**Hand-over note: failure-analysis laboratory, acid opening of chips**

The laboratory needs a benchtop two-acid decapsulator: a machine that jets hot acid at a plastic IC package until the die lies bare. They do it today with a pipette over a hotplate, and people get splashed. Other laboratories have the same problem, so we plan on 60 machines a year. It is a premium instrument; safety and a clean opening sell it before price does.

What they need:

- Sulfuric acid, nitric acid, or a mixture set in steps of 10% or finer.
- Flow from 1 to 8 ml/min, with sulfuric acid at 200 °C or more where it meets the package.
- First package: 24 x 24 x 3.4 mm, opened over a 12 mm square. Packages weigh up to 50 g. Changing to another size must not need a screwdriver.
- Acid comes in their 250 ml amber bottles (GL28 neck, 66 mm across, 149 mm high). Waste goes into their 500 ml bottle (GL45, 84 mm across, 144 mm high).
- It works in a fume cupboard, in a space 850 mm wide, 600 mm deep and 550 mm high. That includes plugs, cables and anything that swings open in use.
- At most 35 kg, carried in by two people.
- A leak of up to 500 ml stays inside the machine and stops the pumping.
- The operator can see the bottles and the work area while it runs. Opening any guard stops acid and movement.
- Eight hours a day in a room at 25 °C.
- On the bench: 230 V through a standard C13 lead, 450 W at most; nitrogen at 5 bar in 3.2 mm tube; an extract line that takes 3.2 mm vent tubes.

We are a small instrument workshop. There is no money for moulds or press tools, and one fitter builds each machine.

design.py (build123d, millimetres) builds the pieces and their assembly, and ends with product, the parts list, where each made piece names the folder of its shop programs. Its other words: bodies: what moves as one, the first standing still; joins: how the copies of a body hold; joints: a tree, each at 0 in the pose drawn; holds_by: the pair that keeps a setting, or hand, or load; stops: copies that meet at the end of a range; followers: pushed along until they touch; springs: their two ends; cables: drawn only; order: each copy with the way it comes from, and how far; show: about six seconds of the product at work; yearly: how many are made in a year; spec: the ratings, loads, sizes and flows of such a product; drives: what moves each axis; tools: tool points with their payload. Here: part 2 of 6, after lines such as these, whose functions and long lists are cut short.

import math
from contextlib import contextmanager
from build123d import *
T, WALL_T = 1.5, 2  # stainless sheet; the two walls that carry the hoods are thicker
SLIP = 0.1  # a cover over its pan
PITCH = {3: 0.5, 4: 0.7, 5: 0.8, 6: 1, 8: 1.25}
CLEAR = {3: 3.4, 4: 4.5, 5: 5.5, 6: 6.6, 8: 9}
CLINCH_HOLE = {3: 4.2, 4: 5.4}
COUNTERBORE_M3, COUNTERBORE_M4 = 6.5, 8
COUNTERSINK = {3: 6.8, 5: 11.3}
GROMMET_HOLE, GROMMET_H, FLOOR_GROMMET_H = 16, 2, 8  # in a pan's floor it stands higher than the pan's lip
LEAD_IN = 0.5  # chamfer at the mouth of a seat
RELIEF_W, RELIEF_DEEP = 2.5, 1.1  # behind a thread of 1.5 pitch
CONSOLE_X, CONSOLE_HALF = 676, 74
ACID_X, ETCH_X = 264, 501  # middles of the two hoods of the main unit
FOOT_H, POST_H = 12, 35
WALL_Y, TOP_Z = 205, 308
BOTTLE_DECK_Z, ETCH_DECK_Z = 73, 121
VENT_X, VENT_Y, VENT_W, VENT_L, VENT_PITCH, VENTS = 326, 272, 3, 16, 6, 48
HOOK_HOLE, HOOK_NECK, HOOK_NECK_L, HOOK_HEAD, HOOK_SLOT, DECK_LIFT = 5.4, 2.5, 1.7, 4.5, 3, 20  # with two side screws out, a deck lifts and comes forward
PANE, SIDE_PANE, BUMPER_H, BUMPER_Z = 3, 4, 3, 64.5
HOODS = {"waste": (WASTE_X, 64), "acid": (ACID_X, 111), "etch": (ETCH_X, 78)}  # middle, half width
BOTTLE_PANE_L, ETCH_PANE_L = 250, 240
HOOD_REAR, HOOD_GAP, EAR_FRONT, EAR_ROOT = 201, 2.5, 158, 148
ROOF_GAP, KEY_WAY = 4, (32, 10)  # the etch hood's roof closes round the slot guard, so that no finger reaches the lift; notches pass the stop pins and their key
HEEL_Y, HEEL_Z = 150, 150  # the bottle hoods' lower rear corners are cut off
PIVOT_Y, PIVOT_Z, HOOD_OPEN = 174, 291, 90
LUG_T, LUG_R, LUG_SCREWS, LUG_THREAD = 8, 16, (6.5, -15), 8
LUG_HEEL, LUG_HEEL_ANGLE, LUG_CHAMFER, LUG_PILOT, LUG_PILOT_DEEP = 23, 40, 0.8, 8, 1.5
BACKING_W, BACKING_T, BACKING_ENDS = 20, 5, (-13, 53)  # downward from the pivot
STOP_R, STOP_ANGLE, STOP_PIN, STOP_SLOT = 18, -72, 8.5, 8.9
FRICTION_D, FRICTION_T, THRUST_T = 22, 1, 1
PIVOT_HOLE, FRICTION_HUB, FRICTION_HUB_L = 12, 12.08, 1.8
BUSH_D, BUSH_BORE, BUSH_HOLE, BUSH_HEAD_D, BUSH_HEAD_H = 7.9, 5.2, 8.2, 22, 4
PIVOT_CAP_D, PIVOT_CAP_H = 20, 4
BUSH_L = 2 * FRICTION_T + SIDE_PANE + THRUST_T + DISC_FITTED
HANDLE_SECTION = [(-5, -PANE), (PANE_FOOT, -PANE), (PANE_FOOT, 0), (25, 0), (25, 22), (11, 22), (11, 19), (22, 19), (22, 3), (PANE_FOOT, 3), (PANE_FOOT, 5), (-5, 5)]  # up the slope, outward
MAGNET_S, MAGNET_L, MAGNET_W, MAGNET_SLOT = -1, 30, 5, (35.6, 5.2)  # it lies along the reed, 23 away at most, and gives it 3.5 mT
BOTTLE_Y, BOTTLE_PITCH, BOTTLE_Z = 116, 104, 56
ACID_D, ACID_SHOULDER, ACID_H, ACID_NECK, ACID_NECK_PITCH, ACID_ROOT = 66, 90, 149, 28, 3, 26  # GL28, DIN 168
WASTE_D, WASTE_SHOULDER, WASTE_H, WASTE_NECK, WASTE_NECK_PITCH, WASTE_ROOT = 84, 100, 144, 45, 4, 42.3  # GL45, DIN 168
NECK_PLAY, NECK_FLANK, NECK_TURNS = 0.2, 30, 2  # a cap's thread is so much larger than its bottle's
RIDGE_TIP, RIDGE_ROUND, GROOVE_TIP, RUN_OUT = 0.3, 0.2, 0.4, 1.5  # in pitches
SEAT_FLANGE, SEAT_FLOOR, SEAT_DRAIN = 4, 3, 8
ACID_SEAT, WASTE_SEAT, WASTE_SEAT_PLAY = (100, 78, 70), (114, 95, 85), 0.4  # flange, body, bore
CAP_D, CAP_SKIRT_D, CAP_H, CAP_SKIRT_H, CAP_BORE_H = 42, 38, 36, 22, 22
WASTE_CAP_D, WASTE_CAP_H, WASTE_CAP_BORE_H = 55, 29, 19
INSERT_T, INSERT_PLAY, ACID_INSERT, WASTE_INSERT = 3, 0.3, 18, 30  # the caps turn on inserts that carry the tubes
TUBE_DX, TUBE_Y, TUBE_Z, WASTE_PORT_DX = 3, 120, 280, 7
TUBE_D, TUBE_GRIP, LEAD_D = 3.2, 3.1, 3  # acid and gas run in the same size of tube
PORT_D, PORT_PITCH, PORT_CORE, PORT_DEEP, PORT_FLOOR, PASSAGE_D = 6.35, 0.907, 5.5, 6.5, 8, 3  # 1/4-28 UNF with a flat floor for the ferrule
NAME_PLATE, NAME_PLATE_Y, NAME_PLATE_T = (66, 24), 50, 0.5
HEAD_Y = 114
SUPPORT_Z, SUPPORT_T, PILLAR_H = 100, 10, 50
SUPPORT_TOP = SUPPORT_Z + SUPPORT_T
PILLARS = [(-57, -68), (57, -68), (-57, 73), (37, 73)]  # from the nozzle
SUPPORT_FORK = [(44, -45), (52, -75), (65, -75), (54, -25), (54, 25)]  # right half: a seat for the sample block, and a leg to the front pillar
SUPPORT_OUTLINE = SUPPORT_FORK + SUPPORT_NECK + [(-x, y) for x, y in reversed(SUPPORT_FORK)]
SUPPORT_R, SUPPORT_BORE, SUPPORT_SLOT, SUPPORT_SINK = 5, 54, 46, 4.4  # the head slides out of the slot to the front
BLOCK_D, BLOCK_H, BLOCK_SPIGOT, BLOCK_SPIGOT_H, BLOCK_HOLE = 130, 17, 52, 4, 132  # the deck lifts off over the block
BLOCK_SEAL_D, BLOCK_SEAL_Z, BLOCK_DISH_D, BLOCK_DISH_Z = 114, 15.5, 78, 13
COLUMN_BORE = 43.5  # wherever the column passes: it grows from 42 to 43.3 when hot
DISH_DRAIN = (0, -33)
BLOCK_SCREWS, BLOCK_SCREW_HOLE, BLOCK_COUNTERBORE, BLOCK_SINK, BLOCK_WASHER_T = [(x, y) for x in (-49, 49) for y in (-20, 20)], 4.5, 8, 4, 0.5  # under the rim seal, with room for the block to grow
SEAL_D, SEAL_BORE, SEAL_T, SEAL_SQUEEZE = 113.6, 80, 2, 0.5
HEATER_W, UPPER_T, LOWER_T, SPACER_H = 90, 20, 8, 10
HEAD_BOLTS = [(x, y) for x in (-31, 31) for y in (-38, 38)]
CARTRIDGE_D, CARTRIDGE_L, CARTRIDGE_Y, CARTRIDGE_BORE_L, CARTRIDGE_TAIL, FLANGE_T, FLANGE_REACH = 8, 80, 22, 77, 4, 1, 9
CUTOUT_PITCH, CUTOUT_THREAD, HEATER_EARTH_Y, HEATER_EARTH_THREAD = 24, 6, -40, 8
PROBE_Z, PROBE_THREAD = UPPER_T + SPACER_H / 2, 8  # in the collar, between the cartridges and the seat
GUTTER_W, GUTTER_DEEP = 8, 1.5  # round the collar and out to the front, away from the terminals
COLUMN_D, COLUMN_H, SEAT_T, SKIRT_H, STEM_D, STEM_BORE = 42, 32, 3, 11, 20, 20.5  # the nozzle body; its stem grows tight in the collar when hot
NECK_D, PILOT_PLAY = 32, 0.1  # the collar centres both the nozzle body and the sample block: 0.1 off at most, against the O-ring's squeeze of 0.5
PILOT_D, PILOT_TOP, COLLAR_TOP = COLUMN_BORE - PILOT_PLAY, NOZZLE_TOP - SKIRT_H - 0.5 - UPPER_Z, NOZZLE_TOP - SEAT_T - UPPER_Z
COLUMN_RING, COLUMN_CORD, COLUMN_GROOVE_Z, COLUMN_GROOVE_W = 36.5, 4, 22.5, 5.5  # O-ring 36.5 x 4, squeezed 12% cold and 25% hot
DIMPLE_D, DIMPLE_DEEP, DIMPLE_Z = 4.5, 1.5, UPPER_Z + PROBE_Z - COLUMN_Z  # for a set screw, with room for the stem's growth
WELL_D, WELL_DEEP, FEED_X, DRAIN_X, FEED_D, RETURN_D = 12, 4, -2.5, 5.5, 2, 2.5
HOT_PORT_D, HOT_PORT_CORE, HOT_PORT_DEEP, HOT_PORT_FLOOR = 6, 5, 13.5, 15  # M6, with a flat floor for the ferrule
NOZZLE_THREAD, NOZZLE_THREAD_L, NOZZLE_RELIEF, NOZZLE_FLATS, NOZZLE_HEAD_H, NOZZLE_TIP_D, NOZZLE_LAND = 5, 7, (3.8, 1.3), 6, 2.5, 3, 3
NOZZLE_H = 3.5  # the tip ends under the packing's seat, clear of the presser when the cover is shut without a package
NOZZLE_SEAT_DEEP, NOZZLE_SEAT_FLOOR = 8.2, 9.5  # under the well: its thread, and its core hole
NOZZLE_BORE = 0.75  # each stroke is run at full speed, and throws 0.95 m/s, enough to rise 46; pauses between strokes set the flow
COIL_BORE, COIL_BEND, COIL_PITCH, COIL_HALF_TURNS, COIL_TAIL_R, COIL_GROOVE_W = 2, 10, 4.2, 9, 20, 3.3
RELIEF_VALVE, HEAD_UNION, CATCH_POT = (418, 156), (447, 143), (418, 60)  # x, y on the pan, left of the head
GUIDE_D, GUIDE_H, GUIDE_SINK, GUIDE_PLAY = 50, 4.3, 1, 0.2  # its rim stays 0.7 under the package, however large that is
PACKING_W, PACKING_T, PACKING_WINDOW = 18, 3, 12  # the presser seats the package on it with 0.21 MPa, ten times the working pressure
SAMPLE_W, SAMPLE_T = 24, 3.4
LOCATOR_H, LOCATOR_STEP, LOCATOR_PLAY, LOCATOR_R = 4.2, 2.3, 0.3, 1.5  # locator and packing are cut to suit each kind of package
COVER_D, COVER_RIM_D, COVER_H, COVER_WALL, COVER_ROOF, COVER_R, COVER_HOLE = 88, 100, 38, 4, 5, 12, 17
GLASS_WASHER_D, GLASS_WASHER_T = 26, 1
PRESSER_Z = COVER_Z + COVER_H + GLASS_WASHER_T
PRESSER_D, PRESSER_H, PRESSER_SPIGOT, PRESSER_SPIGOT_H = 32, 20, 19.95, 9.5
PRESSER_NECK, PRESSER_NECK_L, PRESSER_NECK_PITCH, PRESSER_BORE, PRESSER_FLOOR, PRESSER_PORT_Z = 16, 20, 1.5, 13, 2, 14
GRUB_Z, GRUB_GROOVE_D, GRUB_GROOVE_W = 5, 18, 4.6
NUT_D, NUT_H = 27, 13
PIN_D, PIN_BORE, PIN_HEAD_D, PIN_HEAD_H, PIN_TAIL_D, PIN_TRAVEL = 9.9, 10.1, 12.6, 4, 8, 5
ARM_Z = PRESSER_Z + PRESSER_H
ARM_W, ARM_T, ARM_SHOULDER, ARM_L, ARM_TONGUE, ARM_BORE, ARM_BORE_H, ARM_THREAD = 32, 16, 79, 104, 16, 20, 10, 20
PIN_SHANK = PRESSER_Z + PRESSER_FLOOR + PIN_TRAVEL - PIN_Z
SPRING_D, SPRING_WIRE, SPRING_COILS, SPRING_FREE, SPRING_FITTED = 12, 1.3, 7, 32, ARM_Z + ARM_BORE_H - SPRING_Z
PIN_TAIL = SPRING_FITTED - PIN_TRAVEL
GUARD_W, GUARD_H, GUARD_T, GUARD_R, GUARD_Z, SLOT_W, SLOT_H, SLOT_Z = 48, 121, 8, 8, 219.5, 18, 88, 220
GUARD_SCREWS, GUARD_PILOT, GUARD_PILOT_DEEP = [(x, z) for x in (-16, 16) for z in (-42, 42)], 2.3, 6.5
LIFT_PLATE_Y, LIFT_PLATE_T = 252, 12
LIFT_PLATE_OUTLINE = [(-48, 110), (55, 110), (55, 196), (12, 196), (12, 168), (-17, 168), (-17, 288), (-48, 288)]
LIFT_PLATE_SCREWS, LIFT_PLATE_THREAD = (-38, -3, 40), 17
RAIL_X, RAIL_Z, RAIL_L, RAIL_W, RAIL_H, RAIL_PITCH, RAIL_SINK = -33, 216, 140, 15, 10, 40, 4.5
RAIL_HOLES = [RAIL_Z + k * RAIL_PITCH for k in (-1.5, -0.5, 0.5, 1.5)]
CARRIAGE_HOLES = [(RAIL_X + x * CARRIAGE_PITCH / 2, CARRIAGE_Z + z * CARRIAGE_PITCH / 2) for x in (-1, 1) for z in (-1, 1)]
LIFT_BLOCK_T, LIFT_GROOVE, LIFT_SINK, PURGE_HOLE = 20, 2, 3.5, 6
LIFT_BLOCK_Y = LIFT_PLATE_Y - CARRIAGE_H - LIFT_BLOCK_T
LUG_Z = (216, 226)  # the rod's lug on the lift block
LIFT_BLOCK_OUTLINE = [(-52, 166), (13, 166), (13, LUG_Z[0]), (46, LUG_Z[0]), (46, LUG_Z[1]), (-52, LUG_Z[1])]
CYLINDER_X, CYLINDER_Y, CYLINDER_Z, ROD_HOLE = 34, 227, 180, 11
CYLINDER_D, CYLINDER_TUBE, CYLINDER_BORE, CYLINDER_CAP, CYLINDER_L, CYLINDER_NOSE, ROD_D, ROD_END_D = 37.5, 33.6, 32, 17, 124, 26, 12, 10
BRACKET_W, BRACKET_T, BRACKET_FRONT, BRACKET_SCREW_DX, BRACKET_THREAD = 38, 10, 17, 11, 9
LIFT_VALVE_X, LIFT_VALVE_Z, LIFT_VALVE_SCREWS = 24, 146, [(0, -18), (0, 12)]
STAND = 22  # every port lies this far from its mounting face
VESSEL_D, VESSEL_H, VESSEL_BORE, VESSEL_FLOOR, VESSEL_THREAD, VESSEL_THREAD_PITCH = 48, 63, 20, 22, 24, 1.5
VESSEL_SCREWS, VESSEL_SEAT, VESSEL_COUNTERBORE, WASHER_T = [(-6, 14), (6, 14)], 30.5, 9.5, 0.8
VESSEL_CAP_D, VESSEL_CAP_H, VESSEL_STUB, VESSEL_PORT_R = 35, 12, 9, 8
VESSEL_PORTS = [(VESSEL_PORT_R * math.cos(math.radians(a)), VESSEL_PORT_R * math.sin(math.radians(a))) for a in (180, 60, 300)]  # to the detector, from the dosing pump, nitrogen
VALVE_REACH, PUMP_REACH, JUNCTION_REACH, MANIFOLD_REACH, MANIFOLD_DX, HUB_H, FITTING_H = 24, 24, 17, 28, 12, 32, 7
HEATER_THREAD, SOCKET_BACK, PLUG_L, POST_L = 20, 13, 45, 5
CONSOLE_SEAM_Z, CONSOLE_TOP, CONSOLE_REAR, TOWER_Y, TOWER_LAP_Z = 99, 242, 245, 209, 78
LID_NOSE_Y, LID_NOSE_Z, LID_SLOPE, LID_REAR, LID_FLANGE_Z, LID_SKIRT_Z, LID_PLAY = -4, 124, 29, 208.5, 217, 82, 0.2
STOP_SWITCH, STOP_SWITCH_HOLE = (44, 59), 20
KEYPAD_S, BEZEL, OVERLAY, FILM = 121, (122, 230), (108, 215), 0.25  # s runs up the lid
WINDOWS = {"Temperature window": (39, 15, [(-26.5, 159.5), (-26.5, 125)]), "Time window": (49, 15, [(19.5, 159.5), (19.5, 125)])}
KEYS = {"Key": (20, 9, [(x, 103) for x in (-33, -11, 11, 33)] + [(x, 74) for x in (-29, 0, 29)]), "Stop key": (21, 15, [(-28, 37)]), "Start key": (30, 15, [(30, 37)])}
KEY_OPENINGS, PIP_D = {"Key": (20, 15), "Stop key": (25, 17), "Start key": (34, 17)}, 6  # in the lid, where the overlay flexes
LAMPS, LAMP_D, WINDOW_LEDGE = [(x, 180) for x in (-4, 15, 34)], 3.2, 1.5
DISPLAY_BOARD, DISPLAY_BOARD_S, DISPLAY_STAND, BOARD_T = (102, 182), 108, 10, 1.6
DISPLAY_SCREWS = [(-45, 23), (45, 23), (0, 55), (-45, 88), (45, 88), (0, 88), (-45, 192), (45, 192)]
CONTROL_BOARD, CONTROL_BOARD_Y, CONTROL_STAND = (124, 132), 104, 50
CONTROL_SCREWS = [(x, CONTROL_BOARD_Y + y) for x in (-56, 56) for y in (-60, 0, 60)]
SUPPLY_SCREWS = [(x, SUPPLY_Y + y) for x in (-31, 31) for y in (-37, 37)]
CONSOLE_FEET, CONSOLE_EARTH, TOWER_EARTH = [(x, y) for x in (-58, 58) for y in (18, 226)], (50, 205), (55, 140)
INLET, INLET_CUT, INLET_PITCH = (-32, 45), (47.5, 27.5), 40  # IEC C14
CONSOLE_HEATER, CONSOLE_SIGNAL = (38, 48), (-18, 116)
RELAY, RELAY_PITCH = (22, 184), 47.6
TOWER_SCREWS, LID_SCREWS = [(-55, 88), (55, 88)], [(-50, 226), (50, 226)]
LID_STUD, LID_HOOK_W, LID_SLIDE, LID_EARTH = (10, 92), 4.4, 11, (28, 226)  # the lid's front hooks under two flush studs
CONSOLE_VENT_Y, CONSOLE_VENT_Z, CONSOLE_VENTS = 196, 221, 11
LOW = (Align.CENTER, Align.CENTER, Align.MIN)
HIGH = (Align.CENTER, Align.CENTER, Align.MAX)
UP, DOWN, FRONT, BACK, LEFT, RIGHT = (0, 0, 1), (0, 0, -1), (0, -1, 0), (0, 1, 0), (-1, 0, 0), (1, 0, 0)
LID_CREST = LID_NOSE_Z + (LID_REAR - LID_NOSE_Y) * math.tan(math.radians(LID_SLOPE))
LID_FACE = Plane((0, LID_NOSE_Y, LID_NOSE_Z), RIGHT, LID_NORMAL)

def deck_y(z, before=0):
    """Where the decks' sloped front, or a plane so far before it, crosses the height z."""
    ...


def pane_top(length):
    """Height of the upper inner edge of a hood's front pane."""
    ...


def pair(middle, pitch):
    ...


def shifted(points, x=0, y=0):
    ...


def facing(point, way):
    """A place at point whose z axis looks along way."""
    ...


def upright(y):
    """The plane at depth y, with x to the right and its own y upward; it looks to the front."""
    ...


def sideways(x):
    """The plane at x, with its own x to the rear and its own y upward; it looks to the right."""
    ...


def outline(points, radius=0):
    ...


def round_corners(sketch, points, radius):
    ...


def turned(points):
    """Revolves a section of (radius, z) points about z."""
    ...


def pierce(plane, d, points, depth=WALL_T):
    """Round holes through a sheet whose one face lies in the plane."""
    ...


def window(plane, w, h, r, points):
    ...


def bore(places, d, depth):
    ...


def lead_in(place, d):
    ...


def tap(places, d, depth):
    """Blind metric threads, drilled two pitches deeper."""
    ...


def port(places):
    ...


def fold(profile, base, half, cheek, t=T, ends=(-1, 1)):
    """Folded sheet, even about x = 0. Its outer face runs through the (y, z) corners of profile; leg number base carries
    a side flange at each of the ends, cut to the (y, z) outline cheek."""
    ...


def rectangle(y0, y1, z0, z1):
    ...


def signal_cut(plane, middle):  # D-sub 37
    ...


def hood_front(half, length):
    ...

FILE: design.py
def make_waste_hood_front():
    with BuildPart() as part:
        hood_front(HOODS["waste"][1], BOTTLE_PANE_L)
    return part.part


def make_acid_hood_front():
    with BuildPart() as part:
        hood_front(HOODS["acid"][1], BOTTLE_PANE_L)
    return part.part


def make_etch_hood_front():
    with BuildPart() as part:
        hood_front(HOODS["etch"][1], ETCH_PANE_L)
    return part.part


STOP_ARC = (STOP_ANGLE - 2, STOP_ANGLE + HOOD_OPEN - math.degrees((STOP_SLOT - STOP_PIN) / 2 / STOP_R))


def hood_side(deck_z, length, heel=None):
    """A side pane, with its origin on the pivot."""
    low, high, ear = deck_z + HOOD_GAP, pane_top(length), PIVOT_Z + LUG_R
    rear = [(heel[0], low), (HOOD_REAR, heel[1])] if heel else [(HOOD_REAR, low)]
    corners = shifted([(deck_y(low, BUMPER_H), low), *rear, (HOOD_REAR, ear), (EAR_FRONT, ear), (EAR_ROOT, high), (deck_y(high, BUMPER_H), high)], -PIVOT_Y, -PIVOT_Z)
    with BuildSketch(mode=Mode.PRIVATE) as pane:
        Polygon(*corners, align=None)
        for corner, radius in zip(corners[1:-1], [5] * len(rear) + [15, 10, 6]):
            fillet(pane.vertices().sort_by_distance((*corner, 0))[0], radius)
        Circle(PIVOT_HOLE / 2, mode=Mode.SUBTRACT)
        with BuildLine(mode=Mode.PRIVATE):
            sweep_of_pin = CenterArc((0, 0), STOP_R, STOP_ARC[0], STOP_ARC[1] - STOP_ARC[0])
        SlotArc(sweep_of_pin, STOP_SLOT, mode=Mode.SUBTRACT)
    extrude(pane.sketch, amount=SIDE_PANE)


def make_bottle_hood_side():
    with BuildPart() as part:
        hood_side(BOTTLE_DECK_Z, BOTTLE_PANE_L, (HEEL_Y, HEEL_Z))
    return part.part


def make_etch_hood_side():
    with BuildPart() as part:
        hood_side(ETCH_DECK_Z, ETCH_PANE_L)
    return part.part


HOOD_TOP_FRONT = deck_y(pane_top(ETCH_PANE_L), BUMPER_H)


def make_etch_hood_top():
    half, rear, pin_y = HOODS["etch"][1] - SIDE_PANE, HOOD_REAR - HOOD_TOP_FRONT, PIVOT_Y + STOP_AT[0] - HOOD_TOP_FRONT
    with BuildPart() as part:
        with BuildSketch() as roof:
            Rectangle(2 * half, rear, align=(Align.CENTER, Align.MIN))
            with Locations((0, WALL_Y - HOOD_TOP_FRONT)):
                RectangleRounded(GUARD_W + 2 * ROOF_GAP, 2 * (GUARD_T + ROOF_GAP), ROOF_GAP, mode=Mode.SUBTRACT)
            with Locations(*pair((0, pin_y), 2 * half)):
                SlotOverall(2 * KEY_WAY[0], KEY_WAY[1], mode=Mode.SUBTRACT)
            round_corners(roof, pair((0, pin_y + KEY_WAY[1] / 2), 2 * half), ROOF_GAP)
        extrude(amount=-PANE)
    return part.part


def handle(half):
    extrude(sideways(0) * outline(HANDLE_SECTION), amount=half, both=True)
    with BuildSketch(Plane.XY.offset(-PANE), mode=Mode.PRIVATE) as slot, Locations((0, MAGNET_S)):
        SlotOverall(*MAGNET_SLOT)
    extrude(slot.sketch, amount=MAGNET_W, mode=Mode.SUBTRACT)


def make_waste_handle():
    with BuildPart() as part:
        handle(HOODS["waste"][1])
    return part.part


def make_acid_handle():
    with BuildPart() as part:
        handle(HOODS["acid"][1])
    return part.part


def make_etch_handle():
    with BuildPart() as part:
        handle(HOODS["etch"][1])
    return part.part


STOP_AT = (STOP_R * math.cos(math.radians(STOP_ANGLE)), STOP_R * math.sin(math.radians(STOP_ANGLE)))


def make_hinge_lug():
    reach, slant = WALL_Y - PIVOT_Y, math.radians(LUG_HEEL_ANGLE)
    chin = (-LUG_R * math.sin(slant), -LUG_R * math.cos(slant))
    heel = (chin[0] + (LUG_HEEL + chin[1]) / math.tan(slant), -LUG_HEEL)
    with BuildPart() as part:
        with BuildSketch() as side:
            Circle(LUG_R)
            Polygon(chin, heel, (reach, -LUG_HEEL), (reach, LUG_R), (0, LUG_R), align=None)
            round_corners(side, [heel], LUG_T)
        extrude(amount=LUG_T)
        chamfer(part.edges().filter_by(Axis.Z, reverse=True), LUG_CHAMFER)  # leads the hood's washers on
        bore([(0, 0, LUG_T), (*STOP_AT, LUG_T)], 5, LUG_T)
        bore([(0, 0, LUG_T), facing((0, 0, 0), DOWN)], LUG_PILOT, LUG_PILOT_DEEP)
        tap([facing((reach, y, LUG_T / 2), RIGHT) for y in LUG_SCREWS], 4, LUG_THREAD)
    return part.part


def make_lug_backing():  # spreads a lug's moment down the narrow waste column
    top, bottom = BACKING_ENDS
    with BuildPart() as part:
        with Locations(((top + bottom) / 2, 0)):
            Box(bottom - top, BACKING_W, BACKING_T, align=LOW)
        with Locations(*[(-z, 0) for z in LUG_SCREWS]):
            Hole(CLEAR[4] / 2)
    return part.part


def make_pivot_bush():
    with BuildPart() as part:
        Cylinder(BUSH_D / 2, BUSH_L + LUG_PILOT_DEEP, align=HIGH)
        chamfer(part.edges().sort_by(Axis.Z)[0], 0.3)
        Cylinder(BUSH_HEAD_D / 2, BUSH_HEAD_H, align=LOW)
        chamfer(part.edges().sort_by(Axis.Z)[-1], 1)
        with Locations((0, 0, BUSH_HEAD_H)):
            CounterSinkHole(BUSH_BORE / 2, COUNTERSINK[5] / 2, counter_sink_angle=90)
    return part.part


def make_pivot_cap():  # a knurled lock nut on the etch hood's pivot screws
    with BuildPart() as part:
        Cylinder(PIVOT_CAP_D / 2, PIVOT_CAP_H, align=LOW)
        chamfer(part.edges().sort_by(Axis.Z)[-1], 1)
        Hole(5 / 2)
    return part.part


def ring(d, hole, t):
    with BuildSketch(mode=Mode.PRIVATE) as face:
        Circle(d / 2)
        Circle(hole / 2, mode=Mode.SUBTRACT)
    extrude(face.sketch, amount=t)


def make_thrust_washer():  # spreads the springs' force over the friction washer
    with BuildPart() as part:
        ring(FRICTION_D, BUSH_HOLE, THRUST_T)
    return part.part


def make_friction_washer():  # its hub is pressed into the pane, so that it goes in with the hood
    with BuildPart() as part:
        Cylinder(FRICTION_HUB / 2, FRICTION_HUB_L, align=HIGH)
        chamfer(part.edges().sort_by(Axis.Z)[0], 0.3)
        Cylinder(FRICTION_D / 2, FRICTION_T, align=LOW)
        Hole(BUSH_HOLE / 2)
    return part.part


# ---- Bottle bays ----

SEAT_DEEP = BOTTLE_DECK_Z - BOTTLE_Z


def seat(flange, body, well):
    """A cup that hangs in the deck by its flange, whose underside is z = 0."""
    bottom = -SEAT_DEEP - SEAT_FLOOR
    turned([(SEAT_DRAIN / 2, bottom), (body / 2 - 1, bottom), (body / 2, bottom + 1), (body / 2, 0), (flange / 2, 0), (flange / 2, SEAT_FLANGE - 1), (flange / 2 - 1, SEAT_FLANGE),
            (well / 2 + 1, SEAT_FLANGE), (well / 2, SEAT_FLANGE - 1), (well / 2, -SEAT_DEEP), (SEAT_DRAIN / 2, -SEAT_DEEP)])


def make_acid_seat():
    with BuildPart() as part:
        seat(*ACID_SEAT)
    return part.part


def make_waste_seat():
    with BuildPart() as part:
        seat(*WASTE_SEAT)
    return part.part


def thread_turn(root, crest, pitch, tip, radius=0):
    """One right-hand turn of a DIN 168 thread, upward from z = 0."""
    foot = root / 2 - NECK_PLAY / 2
    base = tip / 2 + (crest / 2 - foot) * math.tan(math.radians(NECK_FLANK))
    with BuildSketch(Plane.XZ, mode=Mode.PRIVATE) as section:
        Polygon((foot, -base), (crest / 2, -tip / 2), (crest / 2, tip / 2), (foot, base), align=None)
        if radius:
            fillet(section.vertices().group_by(Axis.X)[-1], radius)
    with BuildLine(mode=Mode.PRIVATE):
        path = Helix(pitch, pitch, crest / 2)
    return sweep(section.sketch, path, is_frenet=True, mode=Mode.PRIVATE)


def cap_bore(neck, root, pitch, deep, insert):
    floor, core, relief = deep + INSERT_T, root + NECK_PLAY, neck + 2 * NECK_PLAY
    Cylinder(core / 2, floor, align=LOW, mode=Mode.SUBTRACT)
    Cone(relief / 2, core / 2, (relief - core) / 2, align=LOW, mode=Mode.SUBTRACT)
    bore([(0, 0, floor)], relief, RUN_OUT * pitch)
    Hole((insert + INSERT_PLAY) / 2)
    groove = thread_turn(core, neck + NECK_PLAY, pitch, GROOVE_TIP * pitch)
    for k in range(2, math.ceil(floor / pitch) + 2):
        with Locations((0, 0, floor - k * pitch)):
            add(groove, mode=Mode.SUBTRACT)


def cap_insert(root, stem, high):
    """Its flange lies on the bottle's lip at z = 0, and stands still while the cap is turned."""
    Cylinder(stem / 2, high, align=LOW)
    chamfer(edges().sort_by(Axis.Z)[-1], LEAD_IN)
    Cylinder((root - INSERT_PLAY) / 2, INSERT_T, align=LOW)


def make_acid_cap():
    with BuildPart() as part:
        Cylinder(CAP_SKIRT_D / 2, CAP_SKIRT_H, align=LOW)
        with Locations((0, 0, CAP_SKIRT_H)):
            Cylinder(CAP_D / 2, CAP_H - CAP_SKIRT_H, align=LOW)
        chamfer([part.edges().sort_by(Axis.Z)[k] for k in (0, -1)], 1)
        cap_bore(ACID_NECK, ACID_ROOT, ACID_NECK_PITCH, CAP_BORE_H, ACID_INSERT)  # GL28
    return part.part


ACID_INSERT_H, WASTE_INSERT_H = CAP_H - CAP_BORE_H, WASTE_CAP_H - WASTE_CAP_BORE_H


def make_acid_insert():
    with BuildPart() as part:
        cap_insert(ACID_ROOT, ACID_INSERT, ACID_INSERT_H)
        bore([(side * TUBE_DX, TUBE_Y - BOTTLE_Y, ACID_INSERT_H) for side in (-1, 1)], TUBE_GRIP, ACID_INSERT_H)  # the tubes are drawn through, and seal
    return part.part


WASTE_PORTS = pair((0, 0), 2 * WASTE_PORT_DX)


def make_waste_cap():
    with BuildPart() as part:
        Cylinder(WASTE_CAP_D / 2, WASTE_CAP_H, align=LOW)
        chamfer(part.edges().filter_by(GeomType.CIRCLE), 1)
        cap_bore(WASTE_NECK, WASTE_ROOT, WASTE_NECK_PITCH, WASTE_CAP_BORE_H, WASTE_INSERT)  # GL45
    return part.part


def make_waste_insert():
    with BuildPart() as part:
        cap_insert(WASTE_ROOT, WASTE_INSERT, WASTE_INSERT_H)
        port([(*p, WASTE_INSERT_H) for p in WASTE_PORTS])
        bore([(*p, WASTE_INSERT_H) for p in WASTE_PORTS], TUBE_D + 0.1, WASTE_INSERT_H)
    return part.part


def film(w, h, t, r=1):
    with BuildSketch(mode=Mode.PRIVATE) as face:
        RectangleRounded(w, h, r)
    extrude(face.sketch, amount=t)


def make_name_plate():
    with BuildPart() as part:
        film(*NAME_PLATE, NAME_PLATE_T)
    return part.part


# ---- Etch head: origins on the nozzle's axis, at each piece's underside ----

def make_support_plate():  # closes the lift's force from the sample block to the lift plate; of stainless steel, which is stiff and keeps the head's heat from the lift
    with BuildPart() as part:
        with BuildSketch():
            add(outline(SUPPORT_OUTLINE, SUPPORT_R))
            Circle(SUPPORT_BORE / 2, mode=Mode.SUBTRACT)
            Rectangle(SUPPORT_SLOT, -SUPPORT_FORK[0][1], align=(Align.CENTER, Align.MAX), mode=Mode.SUBTRACT)
        extrude(amount=SUPPORT_T)
        with Locations((0, 0, SUPPORT_T)):
            for d, points in ((3, BLOCK_SCREWS), (CLEAR[5], PILLARS), (CLEAR[6], [(x, LIFT_PLATE_Y + LIFT_PLATE_T / 2 - HEAD_Y) for x in LIFT_PLATE_SCREWS])):
                with Locations(*points):
                    Hole(d / 2)
            with Locations(*HEAD_BOLTS):
                CounterBoreHole(CLEAR[4] / 2, COUNTERBORE_M4 / 2, SUPPORT_SINK)
    return part.part


def make_sample_block():
    recess, floor, spigot = (GUIDE_D + GUIDE_PLAY) / 2, BLOCK_DISH_Z - GUIDE_SINK, BLOCK_SPIGOT / 2
    with BuildPart() as part:
        turned([(COLUMN_BORE / 2 + 1, -BLOCK_SPIGOT_H), (spigot - LEAD_IN, -BLOCK_SPIGOT_H), (spigot, LEAD_IN - BLOCK_SPIGOT_H), (spigot, 0), (BLOCK_D / 2, 0), (BLOCK_D / 2, BLOCK_H - 1),
                (BLOCK_D / 2 - 1, BLOCK_H), (BLOCK_SEAL_D / 2, BLOCK_H), (BLOCK_SEAL_D / 2, BLOCK_SEAL_Z), (BLOCK_DISH_D / 2, BLOCK_SEAL_Z), (BLOCK_DISH_D / 2, BLOCK_DISH_Z),
                (recess, BLOCK_DISH_Z), (recess, floor), (COLUMN_BORE / 2, floor), (COLUMN_BORE / 2, 2 - BLOCK_SPIGOT_H)])
        with Locations(*[(*p, BLOCK_SEAL_Z) for p in BLOCK_SCREWS]):
            CounterBoreHole(BLOCK_SCREW_HOLE / 2, BLOCK_COUNTERBORE / 2, BLOCK_SINK)
        port([facing((*DISH_DRAIN, 0), DOWN)])  # leaked acid falls this way to the catch pot, and the flushing nitrogen follows
        bore([facing((*DISH_DRAIN, 0), DOWN)], PASSAGE_D, BLOCK_DISH_Z)
    return part.part


def make_rim_seal():
    with BuildPart() as part:
        ring(SEAL_D, SEAL_BORE, SEAL_T)
    return part.part


def make_packing_guide():
    with BuildPart() as part:
        ring(GUIDE_D, COLUMN_BORE, GUIDE_H)
        chamfer(part.edges().group_by(Axis.Z)[-1], 0.5)
    return part.part


def make_packing():
    with BuildPart() as part:
        with BuildSketch():
            RectangleRounded(PACKING_W, PACKING_W, LOCATOR_R)
            RectangleRounded(PACKING_WINDOW, PACKING_WINDOW, 1, mode=Mode.SUBTRACT)
        extrude(amount=PACKING_T)
    return part.part


LOCATOR_D = COLUMN_BORE - GUIDE_PLAY


def make_package_locator():  # lies on the column inside the guide, and centres the packing and the package over the nozzle
    with BuildPart() as part:
        Cylinder(LOCATOR_D / 2, LOCATOR_H, align=LOW)
        chamfer(part.edges().sort_by(Axis.Z)[-1], LEAD_IN)
        for w, z in ((PACKING_W, 0), (SAMPLE_W, LOCATOR_STEP)):
            with BuildSketch(Plane.XY.offset(z)):
                RectangleRounded(w + LOCATOR_PLAY, w + LOCATOR_PLAY, LOCATOR_R)
            extrude(amount=LOCATOR_H, mode=Mode.SUBTRACT)
    return part.part


WELL_Z = COLUMN_H - WELL_DEEP
PASSAGES = [(FEED_X, FEED_D, WELL_Z - NOZZLE_SEAT_FLOOR + 1), (DRAIN_X, RETURN_D, WELL_Z + 1)]  # x, across, and how high each reaches


def make_nozzle_body():
    """A PTFE cap over the heated collar, with a stem inside it. Acid rises to the nozzle, and falls from the well round it to the second port."""
    seat, skirt, neck, column = COLUMN_H - SEAT_T, COLUMN_H - SKIRT_H, (NECK_D + PILOT_PLAY) / 2, COLUMN_D / 2
    groove = (COLUMN_GROOVE_Z, COLUMN_GROOVE_Z + COLUMN_GROOVE_W)
    with BuildPart() as part:
        turned([(0, 0), (STEM_D / 2 - LEAD_IN, 0), (STEM_D / 2, LEAD_IN), (STEM_D / 2, seat), (neck, seat), (neck, skirt), (column, skirt), (column, groove[0]), (COLUMN_RING / 2, groove[0]),
                (COLUMN_RING / 2, groove[1]), (column, groove[1]), (column, COLUMN_H - LEAD_IN), (column - LEAD_IN, COLUMN_H), (WELL_D / 2, COLUMN_H), (WELL_D / 2, WELL_Z), (0, WELL_Z)])
        bore([(0, 0, WELL_Z)], NOZZLE_THREAD, NOZZLE_SEAT_DEEP)
        bore([(0, 0, WELL_Z)], NOZZLE_THREAD - PITCH[NOZZLE_THREAD], NOZZLE_SEAT_FLOOR)
        for x, d, top in PASSAGES:
            mouth_of_port = [facing((x, 0, 0), DOWN)]
            bore(mouth_of_port, HOT_PORT_D, HOT_PORT_DEEP)
            bore(mouth_of_port, HOT_PORT_CORE, HOT_PORT_FLOOR)
            bore(mouth_of_port, d, top)
        bore([facing((0, -STEM_D / 2, DIMPLE_Z), FRONT)], DIMPLE_D, DIMPLE_DEEP)
    return part.part


def make_nozzle():  # when it clogs, it is screwed out from above
    (relief_d, relief_w), thread_r = NOZZLE_RELIEF, NOZZLE_THREAD / 2
    with BuildPart() as part:
        turned([(0, -NOZZLE_THREAD_L), (thread_r - LEAD_IN, -NOZZLE_THREAD_L), (thread_r, LEAD_IN - NOZZLE_THREAD_L), (thread_r, -relief_w), (relief_d / 2, -relief_w), (relief_d / 2, 0),
                (NOZZLE_TIP_D / 2, 0), (NOZZLE_TIP_D / 2, NOZZLE_H), (0, NOZZLE_H)])
        hexagon(NOZZLE_FLATS, 0, NOZZLE_HEAD_H)
        Hole(NOZZLE_BORE / 2)
        bore([facing((0, 0, -NOZZLE_THREAD_L), DOWN)], FEED_D, NOZZLE_THREAD_L + NOZZLE_H - NOZZLE_LAND)
    return part.part


CARTRIDGE_PLACES = [-CARTRIDGE_Y, CARTRIDGE_Y]
FACE_SCREWS = [side * y for y in (CUTOUT_PITCH / 2, CARTRIDGE_Y + FLANGE_REACH) for side in (-1, 1)]  # of the cut-out and the cartridges' flanges


def make_upper_heater_block():
    """Holds the cartridges above the coil, and is coated with PTFE. Its collar carries the heat to 3 under the packing's seat, and the probe reads it there.
    At 250 C the seat idles at 204 C, and the acid at a warmed package stays at 220 C (1 ml/min) to 237 C (8 ml/min): the controller's offset goes by the flow.
    A warm-up at 350 W keeps the cut-out's seat under 259 C."""
    def right_face(y):
        return facing((HEATER_W / 2, y, UPPER_T / 2), RIGHT)

    pilot, neck, gutter = PILOT_D / 2, NECK_D / 2, UPPER_T - GUTTER_DEEP
    with BuildPart() as part:
        Box(HEATER_W, HEATER_W, UPPER_T, align=LOW)
        with BuildSketch(Plane.XY.offset(gutter)):
            Circle(pilot + GUTTER_W)
            Rectangle(GUTTER_W, HEATER_W / 2, align=(Align.CENTER, Align.MAX))
        extrude(amount=GUTTER_DEEP, mode=Mode.SUBTRACT)
        turned([(0, gutter), (pilot, gutter), (pilot, PILOT_TOP - LEAD_IN), (pilot - LEAD_IN, PILOT_TOP), (neck, PILOT_TOP), (neck, COLLAR_TOP - LEAD_IN), (neck - LEAD_IN, COLLAR_TOP), (0, COLLAR_TOP)])
        Hole(STEM_BORE / 2)
        lead_in((0, 0, COLLAR_TOP), STEM_BORE)
        bore([(*p, UPPER_T) for p in HEAD_BOLTS], 4, UPPER_T)
        bore([right_face(y) for y in CARTRIDGE_PLACES], CARTRIDGE_D, CARTRIDGE_BORE_L)
        tap([right_face(y) for y in FACE_SCREWS], 3, CUTOUT_THREAD)
        tap([right_face(HEATER_EARTH_Y)], 4, HEATER_EARTH_THREAD)
        tap([facing((-pilot, 0, PROBE_Z), LEFT)], 4, PROBE_THREAD)
        bore([facing((0, -pilot, PROBE_Z), FRONT)], 3, pilot)
    return part.part

def coil_line():
    """The coil's middle line in plan: from its riser's foot through a lead-in and half turns, clockwise and outward, then along its tail to the relief valve."""
    centre = Vector(FEED_X + COIL_BEND, COIL_BEND)
    axis, (valve_x, valve_y) = centre.normalized(), shifted([RELIEF_VALVE], -ETCH_X, -HEAD_Y)[0]
    crossings = [axis * (-1) ** k * (centre.length + COIL_BEND + k * COIL_PITCH / 2) for k in range(COIL_HALF_TURNS + 1)]
    with BuildLine(mode=Mode.PRIVATE):
        legs = [TangentArc((FEED_X, COIL_BEND), crossings[0], tangent=BACK)]
        for end in crossings[1:]:
            legs.append(TangentArc(legs[-1] @ 1, end, tangent=legs[-1] % 1))
        start, way = legs[-1] @ 1, legs[-1] % 1
        legs.append(Line(start, start + way * (valve_x + COIL_TAIL_R * (1 - way.Y) - start.X) / way.X))
        legs.append(JernArc(legs[-1] @ 1, way, COIL_TAIL_R, -way.get_angle(Vector(BACK))))
        legs.append(Line(legs[-1] @ 1, (valve_x, valve_y - JUNCTION_REACH + NUT_DEEP)))
    return legs


def make_lower_heater_block():
    """Clamps the coil in its groove, which is coated with PTFE as a second barrier. The groove is open at both ends, so that a weeping tube drips into the tray and is reported."""
    with BuildPart() as part:
        Box(HEATER_W, HEATER_W, LOWER_T, align=LOW)
        with BuildSketch(Plane.XY.offset(LOWER_T)):
            with BuildLine():
                Line((FEED_X, 0), (FEED_X, COIL_BEND))
                add(coil_line())
                offset(amount=COIL_GROOVE_W / 2)
            make_face()
        extrude(amount=-TUBE_D, mode=Mode.SUBTRACT)
        Hole(STEM_BORE / 2)
        bore([(*p, LOWER_T) for p in HEAD_BOLTS], CLEAR[4], LOWER_T)
    return part.part


# ---- Cover, presser and lift ----

def make_glass_washer():
    with BuildPart() as part:
        ring(GLASS_WASHER_D, PRESSER_NECK + 0.2, GLASS_WASHER_T)
    return part.part


def make_cover_nut():
    with BuildPart() as part:
        Cylinder(NUT_D / 2, NUT_H, align=HIGH)
        chamfer(part.edges().sort_by(Axis.Z)[0], 3)
        Hole(PRESSER_NECK / 2)  # M16 x 1.5
    return part.part


def make_presser_body():
    spigot, groove, top = PRESSER_SPIGOT / 2, PRESSER_H + GRUB_Z, PRESSER_H + PRESSER_SPIGOT_H
    with BuildPart() as part:
        turned([(PIN_BORE / 2, -PRESSER_NECK_L), (PRESSER_NECK / 2 - 1, -PRESSER_NECK_L), (PRESSER_NECK / 2, 1 - PRESSER_NECK_L), (PRESSER_NECK / 2, -RELIEF_W),
                (PRESSER_NECK / 2 - RELIEF_DEEP, -RELIEF_W), (PRESSER_NECK / 2 - RELIEF_DEEP, 0), (PRESSER_D / 2 - 0.5, 0), (PRESSER_D / 2, 0.5),
                (PRESSER_D / 2, PRESSER_H), (spigot, PRESSER_H), (spigot, groove - GRUB_GROOVE_W / 2), (GRUB_GROOVE_D / 2, groove - GRUB_GROOVE_W / 2), (GRUB_GROOVE_D / 2, groove + GRUB_GROOVE_W / 2),
                (spigot, groove + GRUB_GROOVE_W / 2), (spigot, top - 0.5), (spigot - 0.5, top), (PRESSER_BORE / 2 + LEAD_IN, top), (PRESSER_BORE / 2, top - LEAD_IN), (PRESSER_BORE / 2, PRESSER_FLOOR), (PIN_BORE / 2, PRESSER_FLOOR)])
        bore([facing((0, PRESSER_D / 2, PRESSER_PORT_Z), BACK)], 5, PRESSER_D / 2)  # nitrogen port
    return part.part


def make_presser_pin():
    top = PIN_SHANK + PIN_HEAD_H + PIN_TAIL
    with BuildPart() as part:
        turned([(0, 0), (PIN_D / 2 - 2, 0), (PIN_D / 2, 2), (PIN_D / 2, PIN_SHANK), (PIN_HEAD_D / 2, PIN_SHANK), (PIN_HEAD_D / 2, PIN_SHANK + PIN_HEAD_H), (PIN_TAIL_D / 2, PIN_SHANK + PIN_HEAD_H),
                (PIN_TAIL_D / 2, top - 0.5), (PIN_TAIL_D / 2 - 0.5, top), (0, top)])
    return part.part


def make_presser_spring():  # 38 N on the sample
    with BuildPart() as part:
        ring(SPRING_D, SPRING_D - 2 * SPRING_WIRE, SPRING_FITTED)
    return part.part


def make_arm():
    with BuildPart() as part:
        with BuildSketch() as plan:
            Circle(ARM_W / 2)
            Rectangle(ARM_W, ARM_SHOULDER, align=(Align.CENTER, Align.MIN))
            Rectangle(ARM_TONGUE, ARM_L, align=(Align.CENTER, Align.MIN))
            fillet([v for v in plan.vertices() if abs(v.Y - ARM_SHOULDER) < 1e-6 and abs(v.X) < ARM_W / 2 - 1], 5.5)
        extrude(amount=ARM_T)
        bore([facing((0, 0, 0), DOWN)], ARM_BORE, ARM_BORE_H)
        lead_in(facing((0, 0, 0), DOWN), ARM_BORE)
        bore([facing((-ARM_W / 2, 0, GRUB_Z), LEFT)], 4, ARM_W / 2)
        tap([facing((0, ARM_L, ARM_T / 2), BACK)], 8, ARM_THREAD)
    return part.part


def make_slot_guard():
    with BuildPart() as part:
        with BuildSketch():
            RectangleRounded(GUARD_W, GUARD_H, GUARD_R)
            with Locations((0, SLOT_Z - GUARD_Z)):
                RectangleRounded(SLOT_W, SLOT_H, 2, mode=Mode.SUBTRACT)
        extrude(amount=GUARD_T)
        bore([facing((*p, 0), DOWN) for p in GUARD_SCREWS], GUARD_PILOT, GUARD_PILOT_DEEP)
    return part.part


LIFT_PLATE_TAPS = [(RAIL_X, z) for z in RAIL_HOLES] + shifted(LIFT_VALVE_SCREWS, LIFT_VALVE_X, LIFT_VALVE_Z)


def make_lift_plate():  # drawn in x and the machine's z, its face to the front on z = 0
    with BuildPart() as part:
        with BuildSketch() as face:
            Polygon(*LIFT_PLATE_OUTLINE, align=None)
            round_corners(face, LIFT_PLATE_OUTLINE[2:], 6)
        extrude(amount=-LIFT_PLATE_T)
        bore([(*p, 0) for p in LIFT_PLATE_TAPS], 3, LIFT_PLATE_T)
        bore([(CYLINDER_X + side * BRACKET_SCREW_DX, CYLINDER_Z + BRACKET_T / 2, 0) for side in (-1, 1)], CLEAR[5], LIFT_PLATE_T)
        tap([facing((x, SUPPORT_TOP, -LIFT_PLATE_T / 2), FRONT) for x in LIFT_PLATE_SCREWS], 6, LIFT_PLATE_THREAD)
    return part.part


def make_lift_block():  # drawn like the lift plate; joins carriage, arm and piston rod
    with BuildPart() as part:
        with BuildSketch() as face:
            Polygon(*LIFT_BLOCK_OUTLINE, align=None)
            round_corners(face, LIFT_BLOCK_OUTLINE[2:3], 5.5)
        extrude(amount=-LIFT_BLOCK_T)
        with Locations((0, ARM_Z, 0)):
            Box(ARM_TONGUE + 0.1, 100, 2 * LIFT_GROOVE, mode=Mode.SUBTRACT)  # squares the arm
        with Locations(*CARRIAGE_HOLES):
            CounterBoreHole(CLEAR[3] / 2, COUNTERBORE_M3 / 2, LIFT_SINK)
        bore([(0, ARM_Z + ARM_T / 2, 0)], CLEAR[8], LIFT_BLOCK_T)
        bore([(0, PRESSER_Z + PRESSER_PORT_Z, 0)], PURGE_HOLE, LIFT_BLOCK_T)
        bore([facing((CYLINDER_X, LUG_Z[1], LIFT_BLOCK_Y - CYLINDER_Y), BACK)], ROD_HOLE, LUG_Z[1] - LUG_Z[0])
    return part.part


def make_cylinder_bracket():
    reach = LIFT_PLATE_Y - CYLINDER_Y
    with BuildPart() as part:
        with Locations((0, (reach - BRACKET_FRONT) / 2)):
            Box(BRACKET_W, reach + BRACKET_FRONT, BRACKET_T, align=LOW)
        Hole(CYLINDER_NOSE / 2 + 0.1)
        lead_in(facing((0, 0, 0), DOWN), CYLINDER_NOSE + 0.2)
        tap([facing((side * BRACKET_SCREW_DX, reach, BRACKET_T / 2), BACK) for side in (-1, 1)], 5, BRACKET_THREAD)
    return part.part


VESSEL_MOUTH = VESSEL_STUB + 3  # threaded length of the vessel's mouth


def make_vessel():  # receives the metered acids between the two pumps
    with BuildPart() as part:
        Cylinder(VESSEL_D / 2, VESSEL_H, align=LOW)
        bore([(0, 0, VESSEL_H)], VESSEL_BORE, VESSEL_H - VESSEL_FLOOR)
        bore([(0, 0, VESSEL_H)], VESSEL_THREAD, VESSEL_MOUTH)  # M24 x 1.5
        port([facing((0, 0, 0), DOWN)])
        Hole(PASSAGE_D / 2)
        with Locations((0, -STAND, 0)):
            Box(VESSEL_D, 5, VESSEL_H, align=(Align.CENTER, Align.MAX, Align.MIN), mode=Mode.SUBTRACT)
        seats = [facing((x, VESSEL_SEAT - STAND, z), BACK) for x, z in VESSEL_SCREWS]
        bore(seats, CLEAR[4], VESSEL_SEAT)
        bore([seat * Pos(0, 0, VESSEL_D) for seat in seats], VESSEL_COUNTERBORE, VESSEL_D)
    return part.part


def make_vessel_cap():
    with BuildPart() as part:
        Cylinder(VESSEL_CAP_D / 2, VESSEL_CAP_H, align=LOW)
        Cylinder(VESSEL_THREAD / 2 - RELIEF_DEEP, RELIEF_W, align=HIGH)
        with Locations((0, 0, -RELIEF_W)):
            Cylinder(VESSEL_THREAD / 2, VESSEL_STUB - RELIEF_W, align=HIGH)  # M24 x 1.5
        chamfer([part.edges().sort_by(Axis.Z)[k] for k in (0, -1)], 1)
        port([(*p, VESSEL_CAP_H) for p in VESSEL_PORTS])
        bore([(*p, VESSEL_CAP_H) for p in VESSEL_PORTS], PASSAGE_D, VESSEL_CAP_H + VESSEL_STUB)
    return part.part


# ---- Console ----

def vent_row(count):
    return [(k - (count - 1) / 2) * VENT_PITCH for k in range(count)]


def make_console_base():
    rear, floor = CONSOLE_REAR - T, Plane.XY.offset(FOOT_H)
    with BuildPart() as part:
        fold([(0, CONSOLE_SEAM_Z), (0, FOOT_H), (rear, FOOT_H), (rear, CONSOLE_SEAM_Z)], 1, CONSOLE_HALF, rectangle(0, rear, FOOT_H, CONSOLE_SEAM_Z))
        pierce(upright(0), STOP_SWITCH_HOLE, [STOP_SWITCH])
        pierce(floor, CLINCH_HOLE[4], CONSOLE_FEET)
        pierce(floor, CLEAR[3], CONTROL_SCREWS + SUPPLY_SCREWS)
        pierce(floor, 4, [CONSOLE_EARTH])
        for side in (-1, 1):
            pierce(sideways(side * CONSOLE_HALF), 4, [LID_STUD])
        window(floor, VENT_W, 2 * VENT_L, VENT_W / 2, [(x, CONSOLE_VENT_Y) for x in vent_row(CONSOLE_VENTS)])
        window(upright(rear), *INLET_CUT, 2, [INLET])
        pierce(upright(rear), CLINCH_HOLE[3], TOWER_SCREWS + shifted([(0, -INLET_PITCH / 2), (0, INLET_PITCH / 2)], *INLET))
        pierce(upright(rear), HEATER_THREAD + 0.2, [CONSOLE_HEATER])
    return part.part


def make_console_tower():
    back = upright(CONSOLE_REAR)
    with BuildPart() as part:
        fold([(CONSOLE_REAR, TOWER_LAP_Z), (CONSOLE_REAR, CONSOLE_TOP), (TOWER_Y, CONSOLE_TOP)], 0, CONSOLE_HALF, rectangle(TOWER_Y, CONSOLE_REAR, CONSOLE_SEAM_Z + SLIP, CONSOLE_TOP))
        pierce(back, CLEAR[3], TOWER_SCREWS + LID_SCREWS)
        pierce(back, CLEAR[4], pair(RELAY, RELAY_PITCH))
        pierce(back, 4, [TOWER_EARTH])
        signal_cut(back, CONSOLE_SIGNAL)
        window(back, VENT_W, VENT_L, VENT_W / 2, [(x, CONSOLE_VENT_Z) for x in vent_row(CONSOLE_VENTS)])
    return part.part


def make_console_lid():
    nose, crest, step = (LID_NOSE_Y, LID_NOSE_Z), (LID_REAR, LID_CREST), T + 0.5
    with BuildPart() as part:
        fold([(LID_NOSE_Y, CONSOLE_SEAM_Z), nose, crest, (LID_REAR, LID_FLANGE_Z)], 1, CONSOLE_HALF - T - LID_PLAY,
             [(LID_NOSE_Y, CONSOLE_SEAM_Z), (step, CONSOLE_SEAM_Z), (step, LID_SKIRT_Z), (LID_REAR, LID_SKIRT_Z), crest, nose])
        pierce(upright(LID_REAR), CLINCH_HOLE[3], LID_SCREWS)
        pierce(upright(LID_REAR), 4, [LID_EARTH])
        for side in (-1, 1):
            window(sideways(side * (CONSOLE_HALF - T - LID_PLAY)), 2 * LID_STUD[0] + LID_HOOK_W + 1, LID_HOOK_W, LID_HOOK_W / 2, [(0, LID_STUD[1])])
        for w, h, points in WINDOWS.values():
            window(LID_FACE, w - 2 * WINDOW_LEDGE, h - 2 * WINDOW_LEDGE, 1, points)
        for name, (_, _, points) in KEYS.items():
            window(LID_FACE, *KEY_OPENINGS[name], 2, points)
        pierce(LID_FACE, LAMP_D, LAMPS)
        pierce(LID_FACE, CLINCH_HOLE[3], DISPLAY_SCREWS)
    return part.part


def make_keypad_bezel():
    with BuildPart() as part:
        with BuildSketch():
            RectangleRounded(*BEZEL, 3)
            RectangleRounded(OVERLAY[0] + 0.4, OVERLAY[1] + 0.4, 3, mode=Mode.SUBTRACT)
        extrude(amount=T)
    return part.part


def make_keypad_overlay():  # the keys are pressed through it onto the switches of the display board
    with BuildPart() as part:
        film(*OVERLAY, FILM, 3)
        for w, h, points in WINDOWS.values():
            window(Plane.XY, w + 0.2, h + 0.2, 1, shifted(points, 0, -KEYPAD_S))
        pierce(Plane.XY, LAMP_D, shifted(LAMPS, 0, -KEYPAD_S))
    return part.part


def make_temperature_window():
    with BuildPart() as part:
        film(*WINDOWS["Temperature window"][:2], FILM)
    return part.part


def make_time_window():
    with BuildPart() as part:
        film(*WINDOWS["Time window"][:2], FILM)
    return part.part


def make_key():
    with BuildPart() as part:
        film(*KEYS["Key"][:2], FILM, 2)
    return part.part


def make_stop_key():
    with BuildPart() as part:
        film(*KEYS["Stop key"][:2], FILM, 2)
    return part.part


def make_start_key():
    with BuildPart() as part:
        film(*KEYS["Start key"][:2], FILM, 2)
    return part.part


def make_key_pip():  # under the overlay, over each switch
    with BuildPart() as part:
        Cylinder(PIP_D / 2, FILM, align=LOW)
    return part.part


def make_display_board():
    with BuildPart() as part:
        Box(*DISPLAY_BOARD, BOARD_T, align=LOW)
        pierce(Plane.XY, 3.2, shifted(DISPLAY_SCREWS, 0, -DISPLAY_BOARD_S), BOARD_T)
    return part.part


def make_controller_board():
    with BuildPart() as part:
        Box(*CONTROL_BOARD, BOARD_T, align=LOW)
        pierce(Plane.XY, 3.2, shifted(CONTROL_SCREWS, 0, -CONTROL_BOARD_Y), BOARD_T)
    return part.part


# ---- Bought: fasteners ----

BUTTON_HEADS = {3: (5.7, 1.65, 2), 4: (7.6, 2.2, 2.5), 5: (9.5, 2.75, 3)}  # ISO 7380: across, high, key
CAP_HEADS = {3: (5.5, 3, 2.5), 4: (7, 4, 3), 5: (8.5, 5, 4), 6: (10, 6, 5), 8: (13, 8, 6)}  # ISO 4762
SUNK_HEADS = {3: (6.72, 1.86, 2), 5: (11.2, 3.1, 3)}  # ISO 10642
CLINCH_BODIES, CLINCH_SHANK = {3: (6.3, 1.5), 4: (7.9, 2)}, 0.9
POST_FLATS = {3: 5.5, 4: 7, 5: 8}
FOOT_D, FOOT_SEAT = 20, 3.4
LOCK_WASHER_T, JACK_THREAD, TAPPING_L = 0.5, 4.6, 8
LID_POST_L = CONSOLE_REAR - T - LID_REAR


def hexagon(flats, z0, z1, mode=Mode.ADD):
    with BuildSketch(Plane.XY.offset(z0), mode=Mode.PRIVATE) as face:
        RegularPolygon(flats / 2, 6, major_radius=False)
    extrude(face.sketch, amount=z1 - z0, mode=mode)


def rod(place, d, length, mode=Mode.ADD):
    with Locations(place):
        Cylinder(d / 2, length, align=LOW, mode=mode)


def block(w, y0, y1, z0, z1, x=0, mode=Mode.ADD):
    with Locations((x, (y0 + y1) / 2, (z0 + z1) / 2)):
        Box(w, y1 - y0, z1 - z0, mode=mode)


def make_button_screw(d, length):
    across, high, key = BUTTON_HEADS[d]
    with BuildPart() as part:
        with BuildSketch(Plane.XZ):
            with BuildLine():
                Polyline((0.4 * d, high), (0, high), (0, -length), (d / 2, -length), (d / 2, 0), (across / 2, 0), (across / 2, 0.15 * high))
                RadiusArc((across / 2, 0.15 * high), (0.4 * d, high), -0.6 * across)
            make_face()
        revolve(axis=Axis.Z)
        hexagon(key, 0.3 * high, high, Mode.SUBTRACT)
    return part.part


def make_cap_screw(d, length):
    across, high, key = CAP_HEADS[d]
    with BuildPart() as part:
        Cylinder(across / 2, high, align=LOW)
        Cylinder(d / 2, length, align=HIGH)
        hexagon(key, high / 2, high, Mode.SUBTRACT)
    return part.part


def make_sunk_screw(d, length):
    across, high, key = SUNK_HEADS[d]
    with BuildPart() as part:
        turned([(0, 0), (0, -length), (d / 2, -length), (d / 2, -high), (across / 2, 0)])
        hexagon(key, -0.7 * high, 0, Mode.SUBTRACT)
    return part.part


def make_set_screw(d, length):
    with BuildPart() as part:
        Cylinder(d / 2, length, align=HIGH)
        chamfer(part.edges().sort_by(Axis.Z)[0], 0.12 * d)
        hexagon(d / 2, -2.3, 0, Mode.SUBTRACT)
    return part.part


def make_tapping_screw():  # 2.9 across
    with BuildPart() as part:
        turned([(0, 2.4), (0, -TAPPING_L), (0.3, -TAPPING_L), (1.45, 2.3 - TAPPING_L), (1.45, 0), (2.75, 0), (2.75, 1.4), (1.8, 2.4)])
    return part.part


def make_nut(d, flats, high):
    with BuildPart() as part:
        hexagon(flats, 0, high)
        Hole(d / 2)
    return part.part


def make_ring(d, hole, high):
    with BuildPart() as part:
        ring(d, hole, high)
    return part.part


def make_pin(d, length, lead):
    with BuildPart() as part:
        Cylinder(d / 2, length, align=LOW)
        chamfer(part.edges().filter_by(GeomType.CIRCLE), lead)
    return part.part


def make_stud(length):  # M4
    with BuildPart() as part:
        Cylinder(4 / 2, length, align=LOW)
        chamfer(part.edges().sort_by(Axis.Z)[-1], 0.5)
    return part.part


def make_keyhole_stud():
    with BuildPart() as part:
        Cylinder(HOOK_HOLE / 2, WALL_T, align=HIGH)
        Cylinder(HOOK_NECK / 2, HOOK_NECK_L, align=LOW)
        rod((0, 0, HOOK_NECK_L), HOOK_HEAD, 1)
    return part.part


def make_clinch_nut(d):
    with BuildPart() as part:
        Cylinder(CLINCH_BODIES[d][0] / 2, CLINCH_BODIES[d][1], align=LOW)
        Cylinder(CLINCH_HOLE[d] / 2, CLINCH_SHANK, align=HIGH)
        Hole(d / 2)
    return part.part


def make_post(d, length):
    with BuildPart() as part:
        hexagon(POST_FLATS[d], 0, length)
        bore([facing((0, 0, 0), DOWN), (0, 0, length)], d, 2.5 * d)
    return part.part


def make_male_post(flats, length, deep):  # M3
    with BuildPart() as part:
        hexagon(flats, 0, length)
        Cylinder(3 / 2, 6, align=HIGH)
        bore([(0, 0, length)], 3, deep)
    return part.part


def make_disc_springs(d, hole, t, count, high):  # an odd number, face to face, as one piece
    outer, inner, step, touch = d / 2, hole / 2, high / count, 0.5
    cone = step - t
    rising = [p for k in range(1, count, 2) for p in ((outer, k * step - cone), (inner + touch, k * step), (outer, k * step + cone))]
    falling = [p for k in range(count - 1, 0, -2) for p in ((inner, k * step + cone), (outer - touch, k * step), (inner, k * step - cone))]
    with BuildPart() as part:
        turned([(outer, 0), *rising, (outer, high - cone), (inner, high), *falling, (inner, cone)])
    return part.part


def make_o_ring(inside, cord):
    with BuildPart() as part:
        Torus((inside + cord) / 2, cord / 2)
    return part.part


def make_magnet():
    with BuildPart() as part:
        Box(MAGNET_L, MAGNET_W, MAGNET_W, align=LOW)
    return part.part


def make_foot():
    with BuildPart() as part:
        Cone(FOOT_D / 2 - 1.5, FOOT_D / 2, FOOT_H, align=HIGH)
        fillet(part.edges().sort_by(Axis.Z)[0], 1.2)
        Hole(4.3 / 2)
        bore([(0, 0, -FOOT_SEAT)], 9, FOOT_H)
    return part.part


def make_bumper():
    with BuildPart() as part:
        Cone(4.2, 5, BUMPER_H, align=HIGH)
    return part.part


def make_grommet(sheet, high):
    with BuildPart() as part:
        turned([(5.5, high), (9.5, high), (10.5, 1), (10.5, 0), (GROMMET_HOLE / 2, 0), (GROMMET_HOLE / 2, -sheet), (9, -sheet), (7.5, -sheet - 2), (5.5, -sheet - 2)])
    return part.part


# ---- Bought: glass and the sample ----

def bottle(d, shoulder, high, neck, root, pitch, wall):
    """A round-shouldered bottle; its cap, screwed down on the insert, bears on the underside of its round ridge."""
    stem = root / 2
    for inset, mode in ((0, Mode.ADD), (wall, Mode.SUBTRACT)):
        with BuildSketch(Plane.XZ, mode=Mode.PRIVATE) as half:
            with BuildLine():
                side = Polyline((0, high), (0, inset), (d / 2 - inset, inset), (d / 2 - inset, shoulder))
                dome = TangentArc(side @ 1, (stem - inset, shoulder + 0.9 * (d / 2 - stem) + 6 - inset), tangent=(0, 1))
                Polyline(dome @ 1, (stem - inset, high), (0, high))
            make_face()
            fillet(half.vertices().sort_by_distance((d / 2, 0, 0))[0], 6 - inset)
        revolve(half.sketch, Axis.Z, mode=mode)
    ridge = thread_turn(root, neck, pitch, RIDGE_TIP * pitch, RIDGE_ROUND * pitch)
    flank_play = ((GROOVE_TIP - RIDGE_TIP) * pitch + NECK_PLAY * math.tan(math.radians(NECK_FLANK))) / 2
    for k in range(3, 3 + NECK_TURNS):
        with Locations((0, 0, high + INSERT_T - flank_play - k * pitch)):
            add(ridge)


def make_acid_bottle():
    with BuildPart() as part:
        bottle(ACID_D, ACID_SHOULDER, ACID_H, ACID_NECK, ACID_ROOT, ACID_NECK_PITCH, 3)  # GL28
    return part.part


def make_waste_bottle():
    with BuildPart() as part:
        bottle(WASTE_D, WASTE_SHOULDER, WASTE_H, WASTE_NECK, WASTE_ROOT, WASTE_NECK_PITCH, 2)  # GL45
    return part.part


def make_glass_cover():
    outer, inner, roof = COVER_D / 2, COVER_D / 2 - COVER_WALL, COVER_H - COVER_ROOF
    with BuildPart() as part:
        with BuildSketch(Plane.XZ) as half:
            Polygon((inner, 0), (COVER_RIM_D / 2, 0), (COVER_RIM_D / 2, COVER_WALL), (outer, COVER_WALL), (outer, COVER_H), (COVER_HOLE / 2, COVER_H), (COVER_HOLE / 2, roof), (inner, roof), align=None)
            for corner, radius in (((outer, COVER_H), COVER_R), ((inner, roof), COVER_R - COVER_WALL), ((outer, COVER_WALL), 4), ((COVER_RIM_D / 2, COVER_WALL), 1.5), ((inner, 0), 2)):
                round_corners(half, [corner], radius)
        revolve(axis=Axis.Z)
    return part.part


def make_sample():
    with BuildPart() as part:
        Box(SAMPLE_W, SAMPLE_W, SAMPLE_T, align=LOW)
        chamfer(part.edges().filter_by(Axis.Z), 1)
    return part.part


# ---- Bought: fluid parts, most with their mounting face on y = 0 and their ports at y = STAND ----

NUT_ACROSS, NUT_DEEP, MOUNT_THREAD, FITTING_THREAD = 9, 5, 8, 5
VALVE_BODY, VALVE_COIL, VALVE_LEAD = (24, HUB_H, 20), (20, 38), (0, STAND + 10, 30)
